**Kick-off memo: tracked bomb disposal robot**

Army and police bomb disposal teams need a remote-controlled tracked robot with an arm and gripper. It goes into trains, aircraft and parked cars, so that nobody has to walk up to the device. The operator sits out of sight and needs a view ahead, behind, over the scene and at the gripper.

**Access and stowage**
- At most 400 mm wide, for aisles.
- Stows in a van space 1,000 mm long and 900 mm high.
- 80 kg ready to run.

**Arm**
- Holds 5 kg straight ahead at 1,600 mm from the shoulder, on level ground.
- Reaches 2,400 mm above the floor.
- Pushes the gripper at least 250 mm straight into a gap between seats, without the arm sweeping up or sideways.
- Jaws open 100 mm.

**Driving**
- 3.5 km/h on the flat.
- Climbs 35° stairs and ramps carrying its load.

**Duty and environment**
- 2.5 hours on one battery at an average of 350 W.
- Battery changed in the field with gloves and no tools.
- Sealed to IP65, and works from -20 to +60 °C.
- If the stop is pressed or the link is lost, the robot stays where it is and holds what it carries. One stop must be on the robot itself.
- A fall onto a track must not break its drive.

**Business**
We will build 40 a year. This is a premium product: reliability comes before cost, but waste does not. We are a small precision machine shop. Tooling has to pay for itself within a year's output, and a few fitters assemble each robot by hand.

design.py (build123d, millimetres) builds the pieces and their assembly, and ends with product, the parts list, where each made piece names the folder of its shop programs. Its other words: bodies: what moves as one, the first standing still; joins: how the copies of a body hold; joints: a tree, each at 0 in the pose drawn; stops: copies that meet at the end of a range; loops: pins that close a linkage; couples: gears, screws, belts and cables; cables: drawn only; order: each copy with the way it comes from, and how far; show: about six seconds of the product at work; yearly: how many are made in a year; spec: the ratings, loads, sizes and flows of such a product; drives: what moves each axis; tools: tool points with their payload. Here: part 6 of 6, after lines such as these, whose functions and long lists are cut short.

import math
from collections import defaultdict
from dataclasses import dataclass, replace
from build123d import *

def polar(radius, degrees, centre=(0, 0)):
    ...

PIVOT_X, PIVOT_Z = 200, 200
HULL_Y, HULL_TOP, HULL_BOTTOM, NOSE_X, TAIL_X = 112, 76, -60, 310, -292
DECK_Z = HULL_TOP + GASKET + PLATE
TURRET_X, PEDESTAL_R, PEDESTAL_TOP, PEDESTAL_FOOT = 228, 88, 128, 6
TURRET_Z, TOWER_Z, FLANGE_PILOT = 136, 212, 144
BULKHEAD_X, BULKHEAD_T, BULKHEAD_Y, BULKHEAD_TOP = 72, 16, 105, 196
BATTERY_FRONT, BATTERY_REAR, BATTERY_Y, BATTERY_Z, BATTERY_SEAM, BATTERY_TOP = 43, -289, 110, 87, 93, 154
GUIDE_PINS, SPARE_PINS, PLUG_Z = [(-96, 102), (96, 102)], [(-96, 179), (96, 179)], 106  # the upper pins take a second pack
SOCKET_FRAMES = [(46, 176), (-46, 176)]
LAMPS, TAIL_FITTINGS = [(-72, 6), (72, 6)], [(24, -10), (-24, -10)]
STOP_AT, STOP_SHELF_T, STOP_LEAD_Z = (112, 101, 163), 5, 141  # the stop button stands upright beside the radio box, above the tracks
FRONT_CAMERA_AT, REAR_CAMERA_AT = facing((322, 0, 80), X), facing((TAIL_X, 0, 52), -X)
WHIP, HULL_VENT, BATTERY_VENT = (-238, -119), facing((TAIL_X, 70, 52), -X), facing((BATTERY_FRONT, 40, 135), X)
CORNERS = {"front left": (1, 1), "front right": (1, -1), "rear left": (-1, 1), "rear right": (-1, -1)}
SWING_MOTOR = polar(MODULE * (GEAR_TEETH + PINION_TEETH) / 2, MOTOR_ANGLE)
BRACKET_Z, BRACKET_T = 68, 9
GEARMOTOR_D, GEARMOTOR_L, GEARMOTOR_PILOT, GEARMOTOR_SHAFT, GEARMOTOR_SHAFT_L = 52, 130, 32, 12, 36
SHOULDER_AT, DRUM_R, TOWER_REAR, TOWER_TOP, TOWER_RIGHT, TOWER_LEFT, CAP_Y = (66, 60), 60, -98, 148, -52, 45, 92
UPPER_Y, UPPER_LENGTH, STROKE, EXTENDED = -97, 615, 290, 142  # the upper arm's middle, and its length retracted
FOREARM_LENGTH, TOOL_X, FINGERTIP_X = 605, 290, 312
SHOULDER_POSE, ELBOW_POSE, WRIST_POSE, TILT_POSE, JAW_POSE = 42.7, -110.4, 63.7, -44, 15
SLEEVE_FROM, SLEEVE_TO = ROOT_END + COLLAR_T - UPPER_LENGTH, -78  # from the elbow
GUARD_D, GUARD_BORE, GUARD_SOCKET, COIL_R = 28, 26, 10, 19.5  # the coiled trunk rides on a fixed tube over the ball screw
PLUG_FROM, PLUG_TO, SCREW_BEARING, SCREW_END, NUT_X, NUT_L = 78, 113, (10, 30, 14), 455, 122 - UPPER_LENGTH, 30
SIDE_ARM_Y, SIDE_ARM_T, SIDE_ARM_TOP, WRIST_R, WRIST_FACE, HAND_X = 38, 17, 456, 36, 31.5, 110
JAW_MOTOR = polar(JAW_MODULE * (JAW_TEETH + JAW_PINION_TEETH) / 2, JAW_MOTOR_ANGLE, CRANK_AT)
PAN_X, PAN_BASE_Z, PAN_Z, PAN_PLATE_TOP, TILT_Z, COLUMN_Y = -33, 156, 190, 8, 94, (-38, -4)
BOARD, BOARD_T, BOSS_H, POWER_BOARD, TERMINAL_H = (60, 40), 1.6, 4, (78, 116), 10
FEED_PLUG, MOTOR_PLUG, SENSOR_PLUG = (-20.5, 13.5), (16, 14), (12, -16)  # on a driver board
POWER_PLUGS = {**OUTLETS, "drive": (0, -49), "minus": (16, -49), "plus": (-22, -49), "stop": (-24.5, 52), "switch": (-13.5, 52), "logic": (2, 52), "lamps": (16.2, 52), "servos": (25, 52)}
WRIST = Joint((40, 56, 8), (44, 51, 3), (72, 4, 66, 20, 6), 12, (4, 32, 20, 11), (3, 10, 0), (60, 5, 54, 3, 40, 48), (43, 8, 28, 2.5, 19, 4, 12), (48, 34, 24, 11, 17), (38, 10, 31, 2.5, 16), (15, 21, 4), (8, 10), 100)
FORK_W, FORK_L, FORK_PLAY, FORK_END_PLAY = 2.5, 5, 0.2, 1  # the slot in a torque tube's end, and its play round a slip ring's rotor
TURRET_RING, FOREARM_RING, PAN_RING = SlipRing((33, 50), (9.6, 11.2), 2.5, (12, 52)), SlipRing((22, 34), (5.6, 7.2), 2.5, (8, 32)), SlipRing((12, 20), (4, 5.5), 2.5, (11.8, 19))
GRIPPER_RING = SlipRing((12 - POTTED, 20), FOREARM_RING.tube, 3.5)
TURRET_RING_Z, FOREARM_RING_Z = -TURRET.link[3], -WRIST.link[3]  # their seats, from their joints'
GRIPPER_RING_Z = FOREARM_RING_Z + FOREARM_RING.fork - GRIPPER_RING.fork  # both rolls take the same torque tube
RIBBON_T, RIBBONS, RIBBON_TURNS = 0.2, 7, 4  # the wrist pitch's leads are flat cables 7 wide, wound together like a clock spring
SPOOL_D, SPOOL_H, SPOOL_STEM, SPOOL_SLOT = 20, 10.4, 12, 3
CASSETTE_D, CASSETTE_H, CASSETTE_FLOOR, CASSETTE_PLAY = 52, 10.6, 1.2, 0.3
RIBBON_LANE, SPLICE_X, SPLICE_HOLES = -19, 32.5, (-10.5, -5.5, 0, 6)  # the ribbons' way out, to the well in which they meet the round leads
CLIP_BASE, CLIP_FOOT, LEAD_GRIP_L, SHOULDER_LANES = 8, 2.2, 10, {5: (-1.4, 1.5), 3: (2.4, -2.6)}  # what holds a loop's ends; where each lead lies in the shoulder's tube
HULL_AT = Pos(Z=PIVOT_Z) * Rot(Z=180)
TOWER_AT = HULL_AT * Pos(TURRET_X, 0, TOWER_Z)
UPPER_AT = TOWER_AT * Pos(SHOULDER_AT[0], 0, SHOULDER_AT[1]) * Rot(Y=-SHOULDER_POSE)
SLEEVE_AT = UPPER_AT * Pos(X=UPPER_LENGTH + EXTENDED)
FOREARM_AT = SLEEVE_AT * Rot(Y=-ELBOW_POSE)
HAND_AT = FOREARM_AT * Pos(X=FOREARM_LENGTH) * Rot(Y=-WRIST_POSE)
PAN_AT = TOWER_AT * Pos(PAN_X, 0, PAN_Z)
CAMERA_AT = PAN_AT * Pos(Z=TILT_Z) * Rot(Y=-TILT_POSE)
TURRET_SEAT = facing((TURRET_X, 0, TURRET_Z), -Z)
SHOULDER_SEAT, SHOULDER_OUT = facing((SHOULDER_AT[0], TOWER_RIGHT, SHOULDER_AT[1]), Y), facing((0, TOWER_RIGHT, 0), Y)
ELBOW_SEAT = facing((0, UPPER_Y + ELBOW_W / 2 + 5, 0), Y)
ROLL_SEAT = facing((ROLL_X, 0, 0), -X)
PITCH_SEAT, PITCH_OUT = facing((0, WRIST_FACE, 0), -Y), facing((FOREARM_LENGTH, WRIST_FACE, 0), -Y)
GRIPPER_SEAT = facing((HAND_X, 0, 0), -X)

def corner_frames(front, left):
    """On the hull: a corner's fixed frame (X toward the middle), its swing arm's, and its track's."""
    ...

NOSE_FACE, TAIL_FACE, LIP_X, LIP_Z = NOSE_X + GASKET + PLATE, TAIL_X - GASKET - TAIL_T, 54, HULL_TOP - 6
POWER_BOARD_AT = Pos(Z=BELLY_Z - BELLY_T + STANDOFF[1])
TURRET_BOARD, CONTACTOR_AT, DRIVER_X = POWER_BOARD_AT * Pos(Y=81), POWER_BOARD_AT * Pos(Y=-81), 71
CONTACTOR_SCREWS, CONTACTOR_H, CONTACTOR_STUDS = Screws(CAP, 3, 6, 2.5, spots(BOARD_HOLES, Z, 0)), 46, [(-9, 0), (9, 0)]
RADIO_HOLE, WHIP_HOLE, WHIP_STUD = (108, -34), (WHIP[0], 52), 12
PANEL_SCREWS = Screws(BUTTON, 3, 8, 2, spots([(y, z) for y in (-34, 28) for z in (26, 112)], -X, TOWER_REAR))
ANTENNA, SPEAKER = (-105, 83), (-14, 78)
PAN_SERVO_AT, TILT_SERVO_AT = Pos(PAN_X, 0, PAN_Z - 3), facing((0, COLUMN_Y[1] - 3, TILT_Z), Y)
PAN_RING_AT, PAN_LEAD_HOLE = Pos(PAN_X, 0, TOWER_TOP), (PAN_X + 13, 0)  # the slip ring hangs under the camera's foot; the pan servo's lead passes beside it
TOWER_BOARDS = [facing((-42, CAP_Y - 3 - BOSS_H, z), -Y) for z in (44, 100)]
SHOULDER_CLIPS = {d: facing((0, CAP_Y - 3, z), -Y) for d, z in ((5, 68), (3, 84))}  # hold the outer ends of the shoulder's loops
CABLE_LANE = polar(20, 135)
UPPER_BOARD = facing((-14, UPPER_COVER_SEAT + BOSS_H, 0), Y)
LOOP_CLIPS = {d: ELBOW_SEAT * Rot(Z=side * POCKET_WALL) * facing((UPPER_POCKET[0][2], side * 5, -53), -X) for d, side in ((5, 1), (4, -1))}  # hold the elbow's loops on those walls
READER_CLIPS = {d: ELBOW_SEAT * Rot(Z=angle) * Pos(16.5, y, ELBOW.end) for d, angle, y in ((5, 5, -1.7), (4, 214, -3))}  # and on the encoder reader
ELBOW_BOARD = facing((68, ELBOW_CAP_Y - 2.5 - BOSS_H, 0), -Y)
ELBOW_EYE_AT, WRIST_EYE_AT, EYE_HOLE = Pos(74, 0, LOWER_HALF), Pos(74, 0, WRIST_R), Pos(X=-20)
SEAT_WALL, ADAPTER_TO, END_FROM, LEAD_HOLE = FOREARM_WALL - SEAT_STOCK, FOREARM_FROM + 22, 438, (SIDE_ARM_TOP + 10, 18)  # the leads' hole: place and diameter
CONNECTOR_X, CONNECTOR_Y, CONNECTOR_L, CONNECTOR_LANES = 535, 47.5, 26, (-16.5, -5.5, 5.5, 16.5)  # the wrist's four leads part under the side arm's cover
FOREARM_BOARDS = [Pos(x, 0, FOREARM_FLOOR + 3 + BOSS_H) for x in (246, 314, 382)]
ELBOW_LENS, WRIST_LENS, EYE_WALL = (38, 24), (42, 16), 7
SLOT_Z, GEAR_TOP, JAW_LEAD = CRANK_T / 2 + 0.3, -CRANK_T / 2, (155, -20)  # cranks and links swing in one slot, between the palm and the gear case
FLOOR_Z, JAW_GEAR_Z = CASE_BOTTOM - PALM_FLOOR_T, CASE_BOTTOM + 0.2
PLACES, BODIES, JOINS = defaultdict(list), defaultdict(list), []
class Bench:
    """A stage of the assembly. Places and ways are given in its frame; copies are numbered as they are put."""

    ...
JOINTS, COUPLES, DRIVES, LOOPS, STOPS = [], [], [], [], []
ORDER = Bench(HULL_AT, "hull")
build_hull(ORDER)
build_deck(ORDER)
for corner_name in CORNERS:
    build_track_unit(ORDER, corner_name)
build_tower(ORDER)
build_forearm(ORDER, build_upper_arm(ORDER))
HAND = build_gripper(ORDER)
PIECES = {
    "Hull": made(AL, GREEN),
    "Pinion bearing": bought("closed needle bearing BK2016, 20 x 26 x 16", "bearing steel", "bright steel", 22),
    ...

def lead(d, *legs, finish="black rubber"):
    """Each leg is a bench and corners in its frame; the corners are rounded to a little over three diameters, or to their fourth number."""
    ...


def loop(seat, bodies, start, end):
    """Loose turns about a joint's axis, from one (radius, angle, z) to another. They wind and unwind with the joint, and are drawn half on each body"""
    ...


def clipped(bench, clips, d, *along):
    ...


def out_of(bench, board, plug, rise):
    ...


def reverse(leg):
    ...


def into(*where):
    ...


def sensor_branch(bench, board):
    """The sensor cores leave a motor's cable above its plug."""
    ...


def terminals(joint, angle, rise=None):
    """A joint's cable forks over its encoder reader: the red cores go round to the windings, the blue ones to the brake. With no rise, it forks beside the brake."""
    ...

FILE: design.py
def wire_chassis(hull):
    power = lambda plug, rise: out_of(hull, POWER_BOARD_AT, POWER_PLUGS[plug], rise)
    lug = lambda plug, rise: (hull.at(POWER_BOARD_AT), (*POWER_PLUGS[plug], BOARD_T + TERMINAL_H), (*POWER_PLUGS[plug], rise))
    stud = lambda k, rise: (hull.at(CONTACTOR_AT), (*CONTACTOR_STUDS[k], CONTACTOR_H + 10), (*CONTACTOR_STUDS[k], CONTACTOR_H + rise))
    lead(3, (hull, (BATTERY_REAR + 18, 0, 138), (BATTERY_REAR + 12, 0, 138)), finish="red plastic")
    for y, start, way, finish in ((-4, stud(1, 34), (70, -50, 20), "red plastic"), (4, lug("minus", 50), (62, -4, 10), "black rubber")):
        lead(7, (hull, (BATTERY_FRONT - 40, y, PLUG_Z), (BATTERY_FRONT - 12, y, PLUG_Z)), finish=finish)
        lead(7, start, (hull, way, (74, y, 61), (124, y, 61), (124, y, PLUG_Z), (BULKHEAD_X + BULKHEAD_T, y, PLUG_Z)), finish=finish)
    lead(7, lug("drive", 40), (hull, (-4, -30, 28)), reverse(stud(0, 36)), finish="red plastic")
    lead(3, lug("plus", 60), reverse(stud(1, 22)), finish="red plastic")
    lead(3, power("contactor", 30), (hull.at(CONTACTOR_AT), (-34, 0, 30), (-19, 0, 30)), finish="yellow plastic")
    for corner, (front, left) in CORNERS.items():
        fixed, flipper = hull.at(corner_frames(front, left)[0]), Bench(HULL_AT, f"{corner} track unit")
        travel, swing = (Pos(front * DRIVER_X, y, POWER_BOARD_AT.position.Z) for y in (left * 22, -left * 66))
        for board, axis, rise in ((travel, "wheel", 24), (swing, "swing", 34)):
            lead(5, power(f"{corner} {axis}", rise), into(hull, board, FEED_PLUG, rise))
        slack = [(front * x, left * y, z) for x, y, z in ((200, 18, -47), (252, 18, -47), (252, 38, 40), (180, 36, 40))]  # wound round the motor, so that it follows the swing
        lead(6, (flipper, (front * PIVOT_X, left * 18, 3 - GEARMOTOR_D / 2), slack[0]), (hull, *slack[1:], (front * 166, left * 30, 63), (front * 92, left * 26, 63)), into(hull, travel, MOTOR_PLUG, 50))
        sensor_branch(hull, travel)
        x, y = SWING_MOTOR
        lead(5, (fixed, (x + GEARMOTOR_D / 2 - 3, y, BRACKET_Z - GEARMOTOR_L + 10), (x + 42, y, BRACKET_Z - GEARMOTOR_L + 10)), into(hull, swing, MOTOR_PLUG, 26))
        sensor_branch(hull, swing)
        lead(2.5, (fixed, (13, 48, 63), (28, 48, 63), (42, 57.2, 56), (86, 57.2, 48), (95, 44, 44), (96, 36, -40)), into(hull, swing, SENSOR_PLUG, 20), finish="grey plastic")
    for y, z in LAMPS:
        side = math.copysign(1, y)
        lead(3, power("lamps", 40), (hull, (70, side * 60, 20), (80, side * 56, 67), (262, side * 52, 67), (262, y, z), (NOSE_FACE - 14, y, z)))
    y, z = TAIL_FITTINGS[0]
    lead(3, power("switch", 50), (hull, (-84, 14, 20), (-92, 14, 70), (-256, y, 70), (-256, y, z), (TAIL_FACE + 26, y, z)), finish="yellow plastic")
    x, y = RADIO_HOLE[0] + 1.4, RADIO_HOLE[1] + 4.1
    lead(3, power("stop", 80), (hull, (56, y, 38), (80, y, 57), (x, y, 57), (x, y, STOP_LEAD_Z), (STOP_AT[0], 40, STOP_LEAD_Z), (STOP_AT[0], STOP_AT[1] - 7, STOP_LEAD_Z)), finish="yellow plastic")
    y, z = TAIL_FITTINGS[1]
    lead(3, (hull, (-70, y, 70), (-256, y, 70), (-256, y, z), (TAIL_FACE + 26, y, z)), finish="blue plastic")
    lead(4, power("logic", 50), (hull, (2, 30, 20), (2, 30, 47)))
    lead(3, (hull, (-70, -8, 68), (-240, -8, 68), (-262, 0, 52), (TAIL_X, 0, 52)), finish="grey plastic")
    lead(3, (hull, (50, -44, 67), (170, -46, 67), (200, -54, 88), (256, -48, 88), (282, -16, 88), (282, 0, 88), (FRONT_CAMERA_AT.position.X, 0, 88)), finish="grey plastic")
    lead(2.5, (hull, (*WHIP, DECK_Z - WHIP_STUD), (*WHIP, WHIP_HOLE[1]), (WHIP[0], -88, WHIP_HOLE[1]), (-220, -62, 66), (-100, -48, 66), (-70, -48, 66)))
    x, y = RADIO_HOLE
    lead(4, (hull, (50, y, 62), (x + 3, y, 62), (x + 3, y, 150)), finish="grey plastic")
    for k, (u, v) in enumerate(SOCKET_FRAMES):
        lead(3, power("tools", 50), (hull, (60, y + 8 + 4 * k, 30), (60, y + 8 + 4 * k, 67.5), (x - 3, y + 3 - 6 * k, 67.5), (x - 3, y + 3 - 6 * k, 146 - 4 * k), (97, u - 22, 146 - 4 * k), (97, u, 162), (97, u, v), (BULKHEAD_X + 14, u, v)))
    lead(4, power("turret", 32), into(hull, TURRET_BOARD, FEED_PLUG, 32))
    lead(4, out_of(hull, TURRET_BOARD, MOTOR_PLUG, 40), (hull, (66, 44, 20), (80, 44, 66), (168, 44, 66), (186, 40, 44), (208, 36, 31), (226, 34, 33)), terminals("turret", 320, 1.8)[:2])


def wire_arm(hull):
    tower, upper, sleeve_body = Bench(TOWER_AT, "tower"), Bench(UPPER_AT, "upper arm"), Bench(SLEEVE_AT, "sleeve")
    elbow, forearm, wrist, gripper = Bench(FOREARM_AT, "elbow"), Bench(FOREARM_AT, "forearm"), Bench(HAND_AT, "wrist"), Bench(HAND_AT, "gripper")
    column, camera = Bench(PAN_AT, "camera column"), Bench(CAMERA_AT, "camera")

    def at_rotor(seat, s):
        return seat, (0, 0, s.fork + FORK_L - FORK_END_PLAY + 2)

    def at_case(seat, s):
        return seat, (0, 0, -s.case[1])

    def to_turret(lane):  # over the swing motors, and down to the slip ring's loom
        return hull, (140, lane, 65), (loom[0], lane, 65), loom

    def from_turret(x, y):  # from the slip ring's case, through the tower's floor
        top = TURRET_Z - TOWER_Z - TURRET_RING_Z + TURRET_RING.case[1]
        return tower, (x - 11, 1.5 * y, top), (x - 11, 1.5 * y, top + 5), (x - 18, 1.5 * y, 6), (x - 18, 1.5 * y, 22)

    loom = (175, 0, 36)  # the rotor's leads share one sleeve, between the travel motors and up the torque tube
    lead(7, (hull, loom, (loom[0], 0, 12), (TURRET_X, 0, 12)), at_rotor(hull.at(TURRET_SEAT * Pos(Z=TURRET_RING_Z)), TURRET_RING))
    lead(6, out_of(hull, POWER_BOARD_AT, POWER_PLUGS["arm"], 40), (hull, (62, 12, 10), (70, 14, 65)), to_turret(14))
    lead(6, from_turret(2.8, 0), (tower, (-18, 0, 58)), into(tower, TOWER_BOARDS[0], FEED_PLUG, 45))
    lead(3, out_of(hull, POWER_BOARD_AT, POWER_PLUGS["arm"], 60), (hull, (-20, 14, 30), (-20, 14, 47)), finish="grey plastic")  # video and sound leave the trunk at its plug, for the computer
    lead(5, out_of(tower, TOWER_BOARDS[0], FEED_PLUG, 24), into(tower, TOWER_BOARDS[1], FEED_PLUG, 24))
    lead(2, (hull, (RADIO_HOLE[0] + 2, RADIO_HOLE[1] - 4.3, 150), (RADIO_HOLE[0] + 2, RADIO_HOLE[1] - 4.3, 66)), to_turret(-20))
    lead(2, from_turret(-3, -2.5), (tower, (-60, 30, 24), (-78, ANTENNA[1], 21), (*ANTENNA, 21), (*ANTENNA, 28)))
    lead(3, (hull, (50, 24, 66)), to_turret(22), finish="grey plastic")
    lead(2.2, out_of(hull, POWER_BOARD_AT, POWER_PLUGS["servos"], 50), (hull, (62, 32, 20), (72, 30, 65)), to_turret(29))
    fork, under = (PAN_X - 12, -6, 96), TOWER_TOP - PAN_RING.case[1]  # the servos' own lead forks under the pan's slip ring
    lead(3, from_turret(-2.8, 2.2), (tower, (PAN_X, 1.3, 110), (PAN_X, 1.3, under)), finish="grey plastic")
    lead(2.2, from_turret(-0.3, -4.6), (tower, (fork[0], fork[1], 60), fork))
    lead(2.2, (tower, fork, (fork[0], fork[1], 101), (PAN_LEAD_HOLE[0], fork[1], 118), (*PAN_LEAD_HOLE, 134), (*PAN_LEAD_HOLE, PAN_Z - 25)))
    lead(2.2, (tower, fork, (fork[0], fork[1], 106), (PAN_X, -1.6, 122), (PAN_X, -1.6, under)))
    fork = (0, -12, 22)  # the pan rotor's leads part where they are potted in the column
    lead(3, at_rotor(column.at(Pos(Z=TOWER_TOP - PAN_Z)), PAN_RING), (column, (0, 0, 12.5), fork), finish="grey plastic")
    lead(2.2, (column, fork, (0, -16, 26), (0, -10, 50), (0, -10, TILT_Z - 16)))
    tilt = column.at(TILT_SERVO_AT)
    lead(3, (column, fork, (0, -17, 26), (-18.7, -17, 60)), *loop(tilt, ("camera column", "camera"), (18.7, 195, -10), (18.7, 1455, -28.8)),
         (tilt.at(body="camera"), (17, 20, -28.8), (-2, 20, -28.8), (0, 0, -28.8)), (camera, (0, 10, 0)), finish="grey plastic")  # potted in the zoom housing's wall
    shoulder, level = tower.at(SHOULDER_SEAT), CAP_Y - 6.5 - TOWER_RIGHT
    in_tube = lambda d, z: (upper.at(SHOULDER_OUT), (*SHOULDER_LANES[d], z), (*SHOULDER_LANES[d], -8))
    lead(5, out_of(tower, TOWER_BOARDS[0], MOTOR_PLUG, 20), (tower, (0, 65, 56), (22, 72.5, 60)), terminals("shoulder", 180, 2.5)[:2])
    lead(3, out_of(tower, TOWER_BOARDS[1], MOTOR_PLUG, 22), (tower, (-20, 63, 84)), clipped(tower, SHOULDER_CLIPS, 3, -9, 8), *loop(shoulder, ("tower", "upper arm"), (42, 230, level - 6), (27, 660, level - 6)),
         (shoulder.at(body="upper arm"), (22, -16.2, level - 6), (22, SHOULDER_LANES[3][1], level - 6)), in_tube(3, level - 6), (upper, (2.4, UPPER_Y, 2.6), (14, UPPER_Y, 2.6)))
    lane = (UPPER_Y + CABLE_LANE[0], CABLE_LANE[1])
    coil = lambda start: [(start + 2.5 * k, *polar(COIL_R, 135 + 45 * k, (UPPER_Y, 0))) for k in range(65)]  # 16 turns open and close on the guard tube and the push tube; drawn in two halves
    lead(5, out_of(tower, TOWER_BOARDS[1], FEED_PLUG, 30), (tower, (-40, 55, 72)), clipped(tower, SHOULDER_CLIPS, 5, -12, 12), *loop(shoulder, ("tower", "upper arm"), (46, 505, level), (39, 66, level)),
         (shoulder.at(body="upper arm"), (31, 25, level), (31, SHOULDER_LANES[5][1], level)), in_tube(5, level), (upper, (-5, lane[0] - 1, 4), (22, *lane), (PLUG_TO + 22, *lane), *coil(PLUG_TO + 34)[1:]),
         (sleeve_body, *coil(SLEEVE_TO - 192)[:-1], (SLEEVE_TO - 24, *lane), (-44, *lane), (-34, -102, 4)), into(sleeve_body, UPPER_BOARD, FEED_PLUG, 18))
    bend = sleeve_body.at(ELBOW_SEAT)

    def through_elbow(angle, end):  # wound round the axis in the upper housing, then in to the tube between the heads of the link's screws
        return *loop(bend, ("sleeve", "elbow"), (25, end, -32 - 10 * (end - angle - 200) / 360), (25, angle + 200, -32)), (bend.at(body="elbow"), *((*polar(r, angle + a), z) for r, a, z in ((28, 168, -32), (25, 102, -26), (2.6, 0, -11), (2.6, 0, 20))))

    lead(4, out_of(sleeve_body, UPPER_BOARD, MOTOR_PLUG, 19), (bend, (26, -2, -57)), clipped(sleeve_body, LOOP_CLIPS, 4, -22, 10), *through_elbow(138, 922), clipped(elbow, READER_CLIPS, 4, -19), terminals("elbow", 206, 4.2)[:2])
    lead(5, out_of(sleeve_body, UPPER_BOARD, FEED_PLUG, 22), clipped(sleeve_body, LOOP_CLIPS, 5, -8, 8), *through_elbow(-42, 785), clipped(elbow, READER_CLIPS, 5, -19.5, 8), (elbow, (38, 44, 11)), (elbow.at(ELBOW_BOARD), (*FEED_PLUG, 7)))
    lead(3, out_of(elbow, ELBOW_BOARD, MOTOR_PLUG, 20), (elbow, (76, 26, 10)), terminals("forearm roll", 205, 12))
    eye = lambda bench, at, lens: (bench.at(at), (lens[0] - EYE_WALL - 20, 0, lens[1]), (EYE_HOLE.position.X, 0, lens[1]))
    lead(2, eye(elbow, ELBOW_EYE_AT, ELBOW_LENS), (elbow, (54, 0, 12)), into(elbow, ELBOW_BOARD, (FEED_PLUG[0] + 6, FEED_PLUG[1] - 4), 30), finish="grey plastic")
    service_loop = (215, 0, 0), (245, -17, 19), (420, -17, 19), (420, 17, 19)  # lets the board carrier be drawn out of the forearm
    roll_ring, gripper_ring = ROLL_SEAT * Pos(Z=FOREARM_RING_Z), GRIPPER_SEAT * Pos(Z=GRIPPER_RING_Z)
    lead(5, out_of(elbow, ELBOW_BOARD, FEED_PLUG, 20), (elbow, (58, 0, 0)), at_rotor(elbow.at(roll_ring), FOREARM_RING))
    lead(5, at_case(forearm.at(roll_ring), FOREARM_RING), (forearm, *service_loop), into(forearm, FOREARM_BOARDS[0], FEED_PLUG, 36))
    for a, b in zip(FOREARM_BOARDS, FOREARM_BOARDS[1:]):
        lead(4, out_of(forearm, a, FEED_PLUG, 18), into(forearm, b, FEED_PLUG, 18))

    lead(2, out_of(tower, TOWER_BOARDS[1], FEED_PLUG, 70), (tower, (-70, *SPEAKER), (TOWER_REAR - PANEL_SCREWS.grip, *SPEAKER)))
    for bench, boards in ((hull, [TURRET_BOARD]), (tower, TOWER_BOARDS), (sleeve_body, [UPPER_BOARD]), (elbow, [ELBOW_BOARD]), (forearm, FOREARM_BOARDS)):
        for board in boards:
            sensor_branch(bench, board)

    def to_wrist(d, board, plug, u, v, ribbons, **finish):  # to its connector in the side arm, and on as flat cables
        x, y = LEAD_HOLE[0], SIDE_ARM_Y + SIDE_ARM_T - 4.5 - u
        lane = math.copysign(CONNECTOR_LANES[2 + (u < 0)], v)
        tail = lambda way: [(CONNECTOR_X + way * (CONNECTOR_L / 2 + run), *at) for run, at in ((0, (CONNECTOR_Y, lane)), (10, (CONNECTOR_Y, lane)), (32, (y, v)))]
        lead(d, out_of(forearm, FOREARM_BOARDS[board], plug, 22 + 3 * board), (forearm, (430, u - 4, v), (x + u, u - 4, v), (x + u, y, v), *tail(-1)[::-1]), **finish)
        lead(ribbons * RIBBON_T, (forearm, *tail(1)[:2], (gather[0] - 6, *gather[1:]), gather), finish="white plastic")

    gather = (FOREARM_LENGTH - 30, SIDE_ARM_Y + SIDE_ARM_T - 4.5, 0)
    for board, u, v in ((0, -1.6, -1.6), (1, 1.6, -1.6), (2, 1.6, 1.6)):
        to_wrist(3, board, MOTOR_PLUG, u, v, 2)
    to_wrist(2, 2, FEED_PLUG, -1.6, 1.6, 1, finish="grey plastic")
    cassette, pack, level = wrist.at(PITCH_SEAT * Pos(Z=WRIST.end)), round(RIBBONS * RIBBON_T, 1), (CASSETTE_FLOOR + CASSETTE_H) / 2
    lead(pack, (forearm, gather, (FOREARM_LENGTH, *gather[1:])), (cassette.at(Rot(Z=-WRIST_POSE), "forearm"), (0, 0, level), (SPOOL_D / 2 + 3.5, 0, level)),
         *loop(cassette, ("forearm", "wrist"), (SPOOL_D / 2 + pack, 50 - WRIST_POSE, level), (CASSETTE_D / 2 - 2 * pack, 360 * RIBBON_TURNS - 75, level)),
         (cassette, (17, RIBBON_LANE, level), (SPLICE_X, RIBBON_LANE, level), (SPLICE_X, SPLICE_HOLES[-1], level)), finish="white plastic")
    splice = lambda k, drop: (cassette, (SPLICE_X, SPLICE_HOLES[k], level), (SPLICE_X, SPLICE_HOLES[k], -drop))
    lead(3, splice(0, 9), terminals("wrist pitch", 345))
    lead(3, splice(1, 6), (wrist, (38.2, -22, -8.2)), terminals("gripper roll", 330, 1.8)[:2])
    lead(3, splice(2, WRIST.end - WRIST_FACE), at_rotor(wrist.at(gripper_ring), GRIPPER_RING))
    lead(2, splice(3, 32), (wrist, (36.6, 0, 12), (36.6, 0, 23), (54, 0, 23)), (wrist.at(WRIST_EYE_AT), *eye(wrist, WRIST_EYE_AT, WRIST_LENS)[:0:-1]), finish="grey plastic")
    lead(3, at_case(gripper.at(gripper_ring), GRIPPER_RING), (gripper, (JAW_LEAD[0] + 1, 0, 0), (*JAW_LEAD, 1), (*JAW_LEAD, FLOOR_Z - 10), (*polar(21, 262, JAW_MOTOR), FLOOR_Z - 17)))


# Supply: the pack gives 26 V (21 to 29.4) through its own 60 A fuse, the blind-mate plug and two 10 mm2 cables (7 mm) to the contactor and the power board; the thin lead to the logic rail has a 10 A fuse in its lug.
# Drive rail, 26 V 60 A: behind the 100 A contactor. Each of the nine belly drivers, the arm's trunk and the accessory sockets has its own outlet and fuse (20 A a wheel, 15 the arm, 10 the tools, else 7.5),
#   with the CAN bus and the run line in the same cable. The four travel motors take 11 A each when rated and 22 A at peak; the computer holds the sum to 60 A.
#   A feed plug has four contacts a pole and a motor plug four a phase, each with a 0.5 mm2 tail: 2.8 A a contact when rated, 5.5 at peak. Plugs that carry unlike things have unlike housings.
# Stop: the button's first contact feeds the precharge and the contactor's coil, and the computer switches each. It precharges with all loads off, closes the contactor once the rail is charged,
#   opens both on the operator's stop or a lost link, and refuses to start if the auxiliary contact shows it stuck. The second contact feeds the run line through the contactor's auxiliary contact:
#   without it each driver loses its own 12 V, so that its bridge is off and its brake closes, however much the motors feed back, and the servos' and the tools' outlets are switched off.
#   The tools' outlet needs the computer's word as well.
# Logic rail, 26 V 5 A, behind the main switch only: computer, radio and lamps. The computer makes 12 V 3 A for the nose, tail and zoom cameras.
# Each driver board (11 A, 25 A at peak) has three phases, a brake output with a 0.75 A fuse and inputs for Hall sensors and encoder, in one cable of 13 PTFE cores to its drive:
#   on the belly plate, four travel motors (6 mm, phases 1.5 mm2), four swing motors (5 mm, 0.75 mm2, and a grey lead to the ring encoder) and the turret (4 mm, 0.34 mm2);
#   in the tower's cap, shoulder (5 mm) and telescope (3 mm, 0.14 mm2); in the upper elbow housing, the elbow (4 mm);
#   in the elbow's cap, the forearm roll; in the forearm, wrist pitch, gripper roll and, over the 18-way slip ring, the jaws (all 3 mm).
# Thin leads (0.14 mm2) have their own fuses on the power board. The pan and tilt servos have their own lead (1.5 A), and take the CAN bus from the trunk.
#   The loudspeaker and the elbow and wrist cameras hang on a core of their own in the trunk (1 A, from the logic rail), which is the twelfth contact of each feed plug.
# The arm's trunk is one harness, spliced above each board so that a plug has one wire a contact; its video and sound cores pass the boards by and end at the computer.
#   The contacts are crimped first, drawn through the joints' tubes, and then pushed into their housings. Each cable is drawn as one strand from plug to plug
# Through the joints: turret, camera pan, forearm roll and gripper roll have slip rings, whose flying leads are spliced into the harness; a rotor's leads lie still in its torque tube.
#   At shoulder, elbow and camera tilt the leads are torsion cable (PUR, 360 degrees a metre each way), heat-set into loose turns about the axis and held at both ends of these.
#   At the wrist pitch each drive has one flat cable for its phases (0.14 mm2) and one for its ten other cores, and the camera has one; they run in grease, and their lap joints are soldered and potted in the cassette's well.
CABLES = []
wire_chassis(ORDER)
wire_arm(ORDER)

# The full load is for reaching ahead. With the joints' angles, their currents and its tilt sensor, the computer stops the arm before the centre of mass leaves the tracks. It stops the tracks at a sideways lean of 15 degrees. The robot stands up on its track tips only on level floor, and lowers itself before it drives on.
product = {
    "name": "Tracked bomb disposal robot",
    "yearly": 40,
    "pieces": {name: entry if "bought" in entry else {"folder": name.lower().replace(" ", "_"), **entry} for name, entry in PIECES.items()},
    "bodies": dict(BODIES),
    "joins": JOINS,
    "joints": JOINTS,
    "stops": STOPS,
    "loops": LOOPS,
    "couples": COUPLES,
    "drives": DRIVES,
    "tools": [{"on": "Finger pad-1", "at": HAND.point(TOOL_X, 0, 0), "payload_kg": 5}],
    "cables": CABLES,
    "order": ORDER.steps,
    "show": [{"move": {"turret": 30, "shoulder": -18, "elbow": 22, "wrist pitch": -10, "telescope": 140, "jaws": 55, "camera tilt": 20}, "seconds": 1.5},
             {"move": {"jaws": 0, "gripper roll": 90}, "seconds": 0.8},
             {"move": {"turret": -35, "shoulder": 45, "elbow": -10, "telescope": -140, "forearm roll": 60, "wrist pitch": -40, "gripper roll": 0, "camera pan": 40}, "seconds": 1.5},
             {"move": {"turret": 0, "forearm roll": 0, "shoulder": 90, "elbow": -45, "front left swing": 50, "rear right swing": 50, "front left wheel": 360, "rear right wheel": 360}, "seconds": 1},
             {"move": {"front left swing": 0, "rear right swing": 0}, "seconds": 0.7},
             {"move": {"front right swing": 50, "rear left swing": 50, "front right wheel": 360, "rear left wheel": 360}, "seconds": 0.8}],
    "spec": {"grams": 80000, "volts": 26, "watts": 350, "ip": 65, "run_hours": 2.5, "size": [None, 400, None], "celsius": [-20, 60], "use": "vehicle, outdoor"},
}
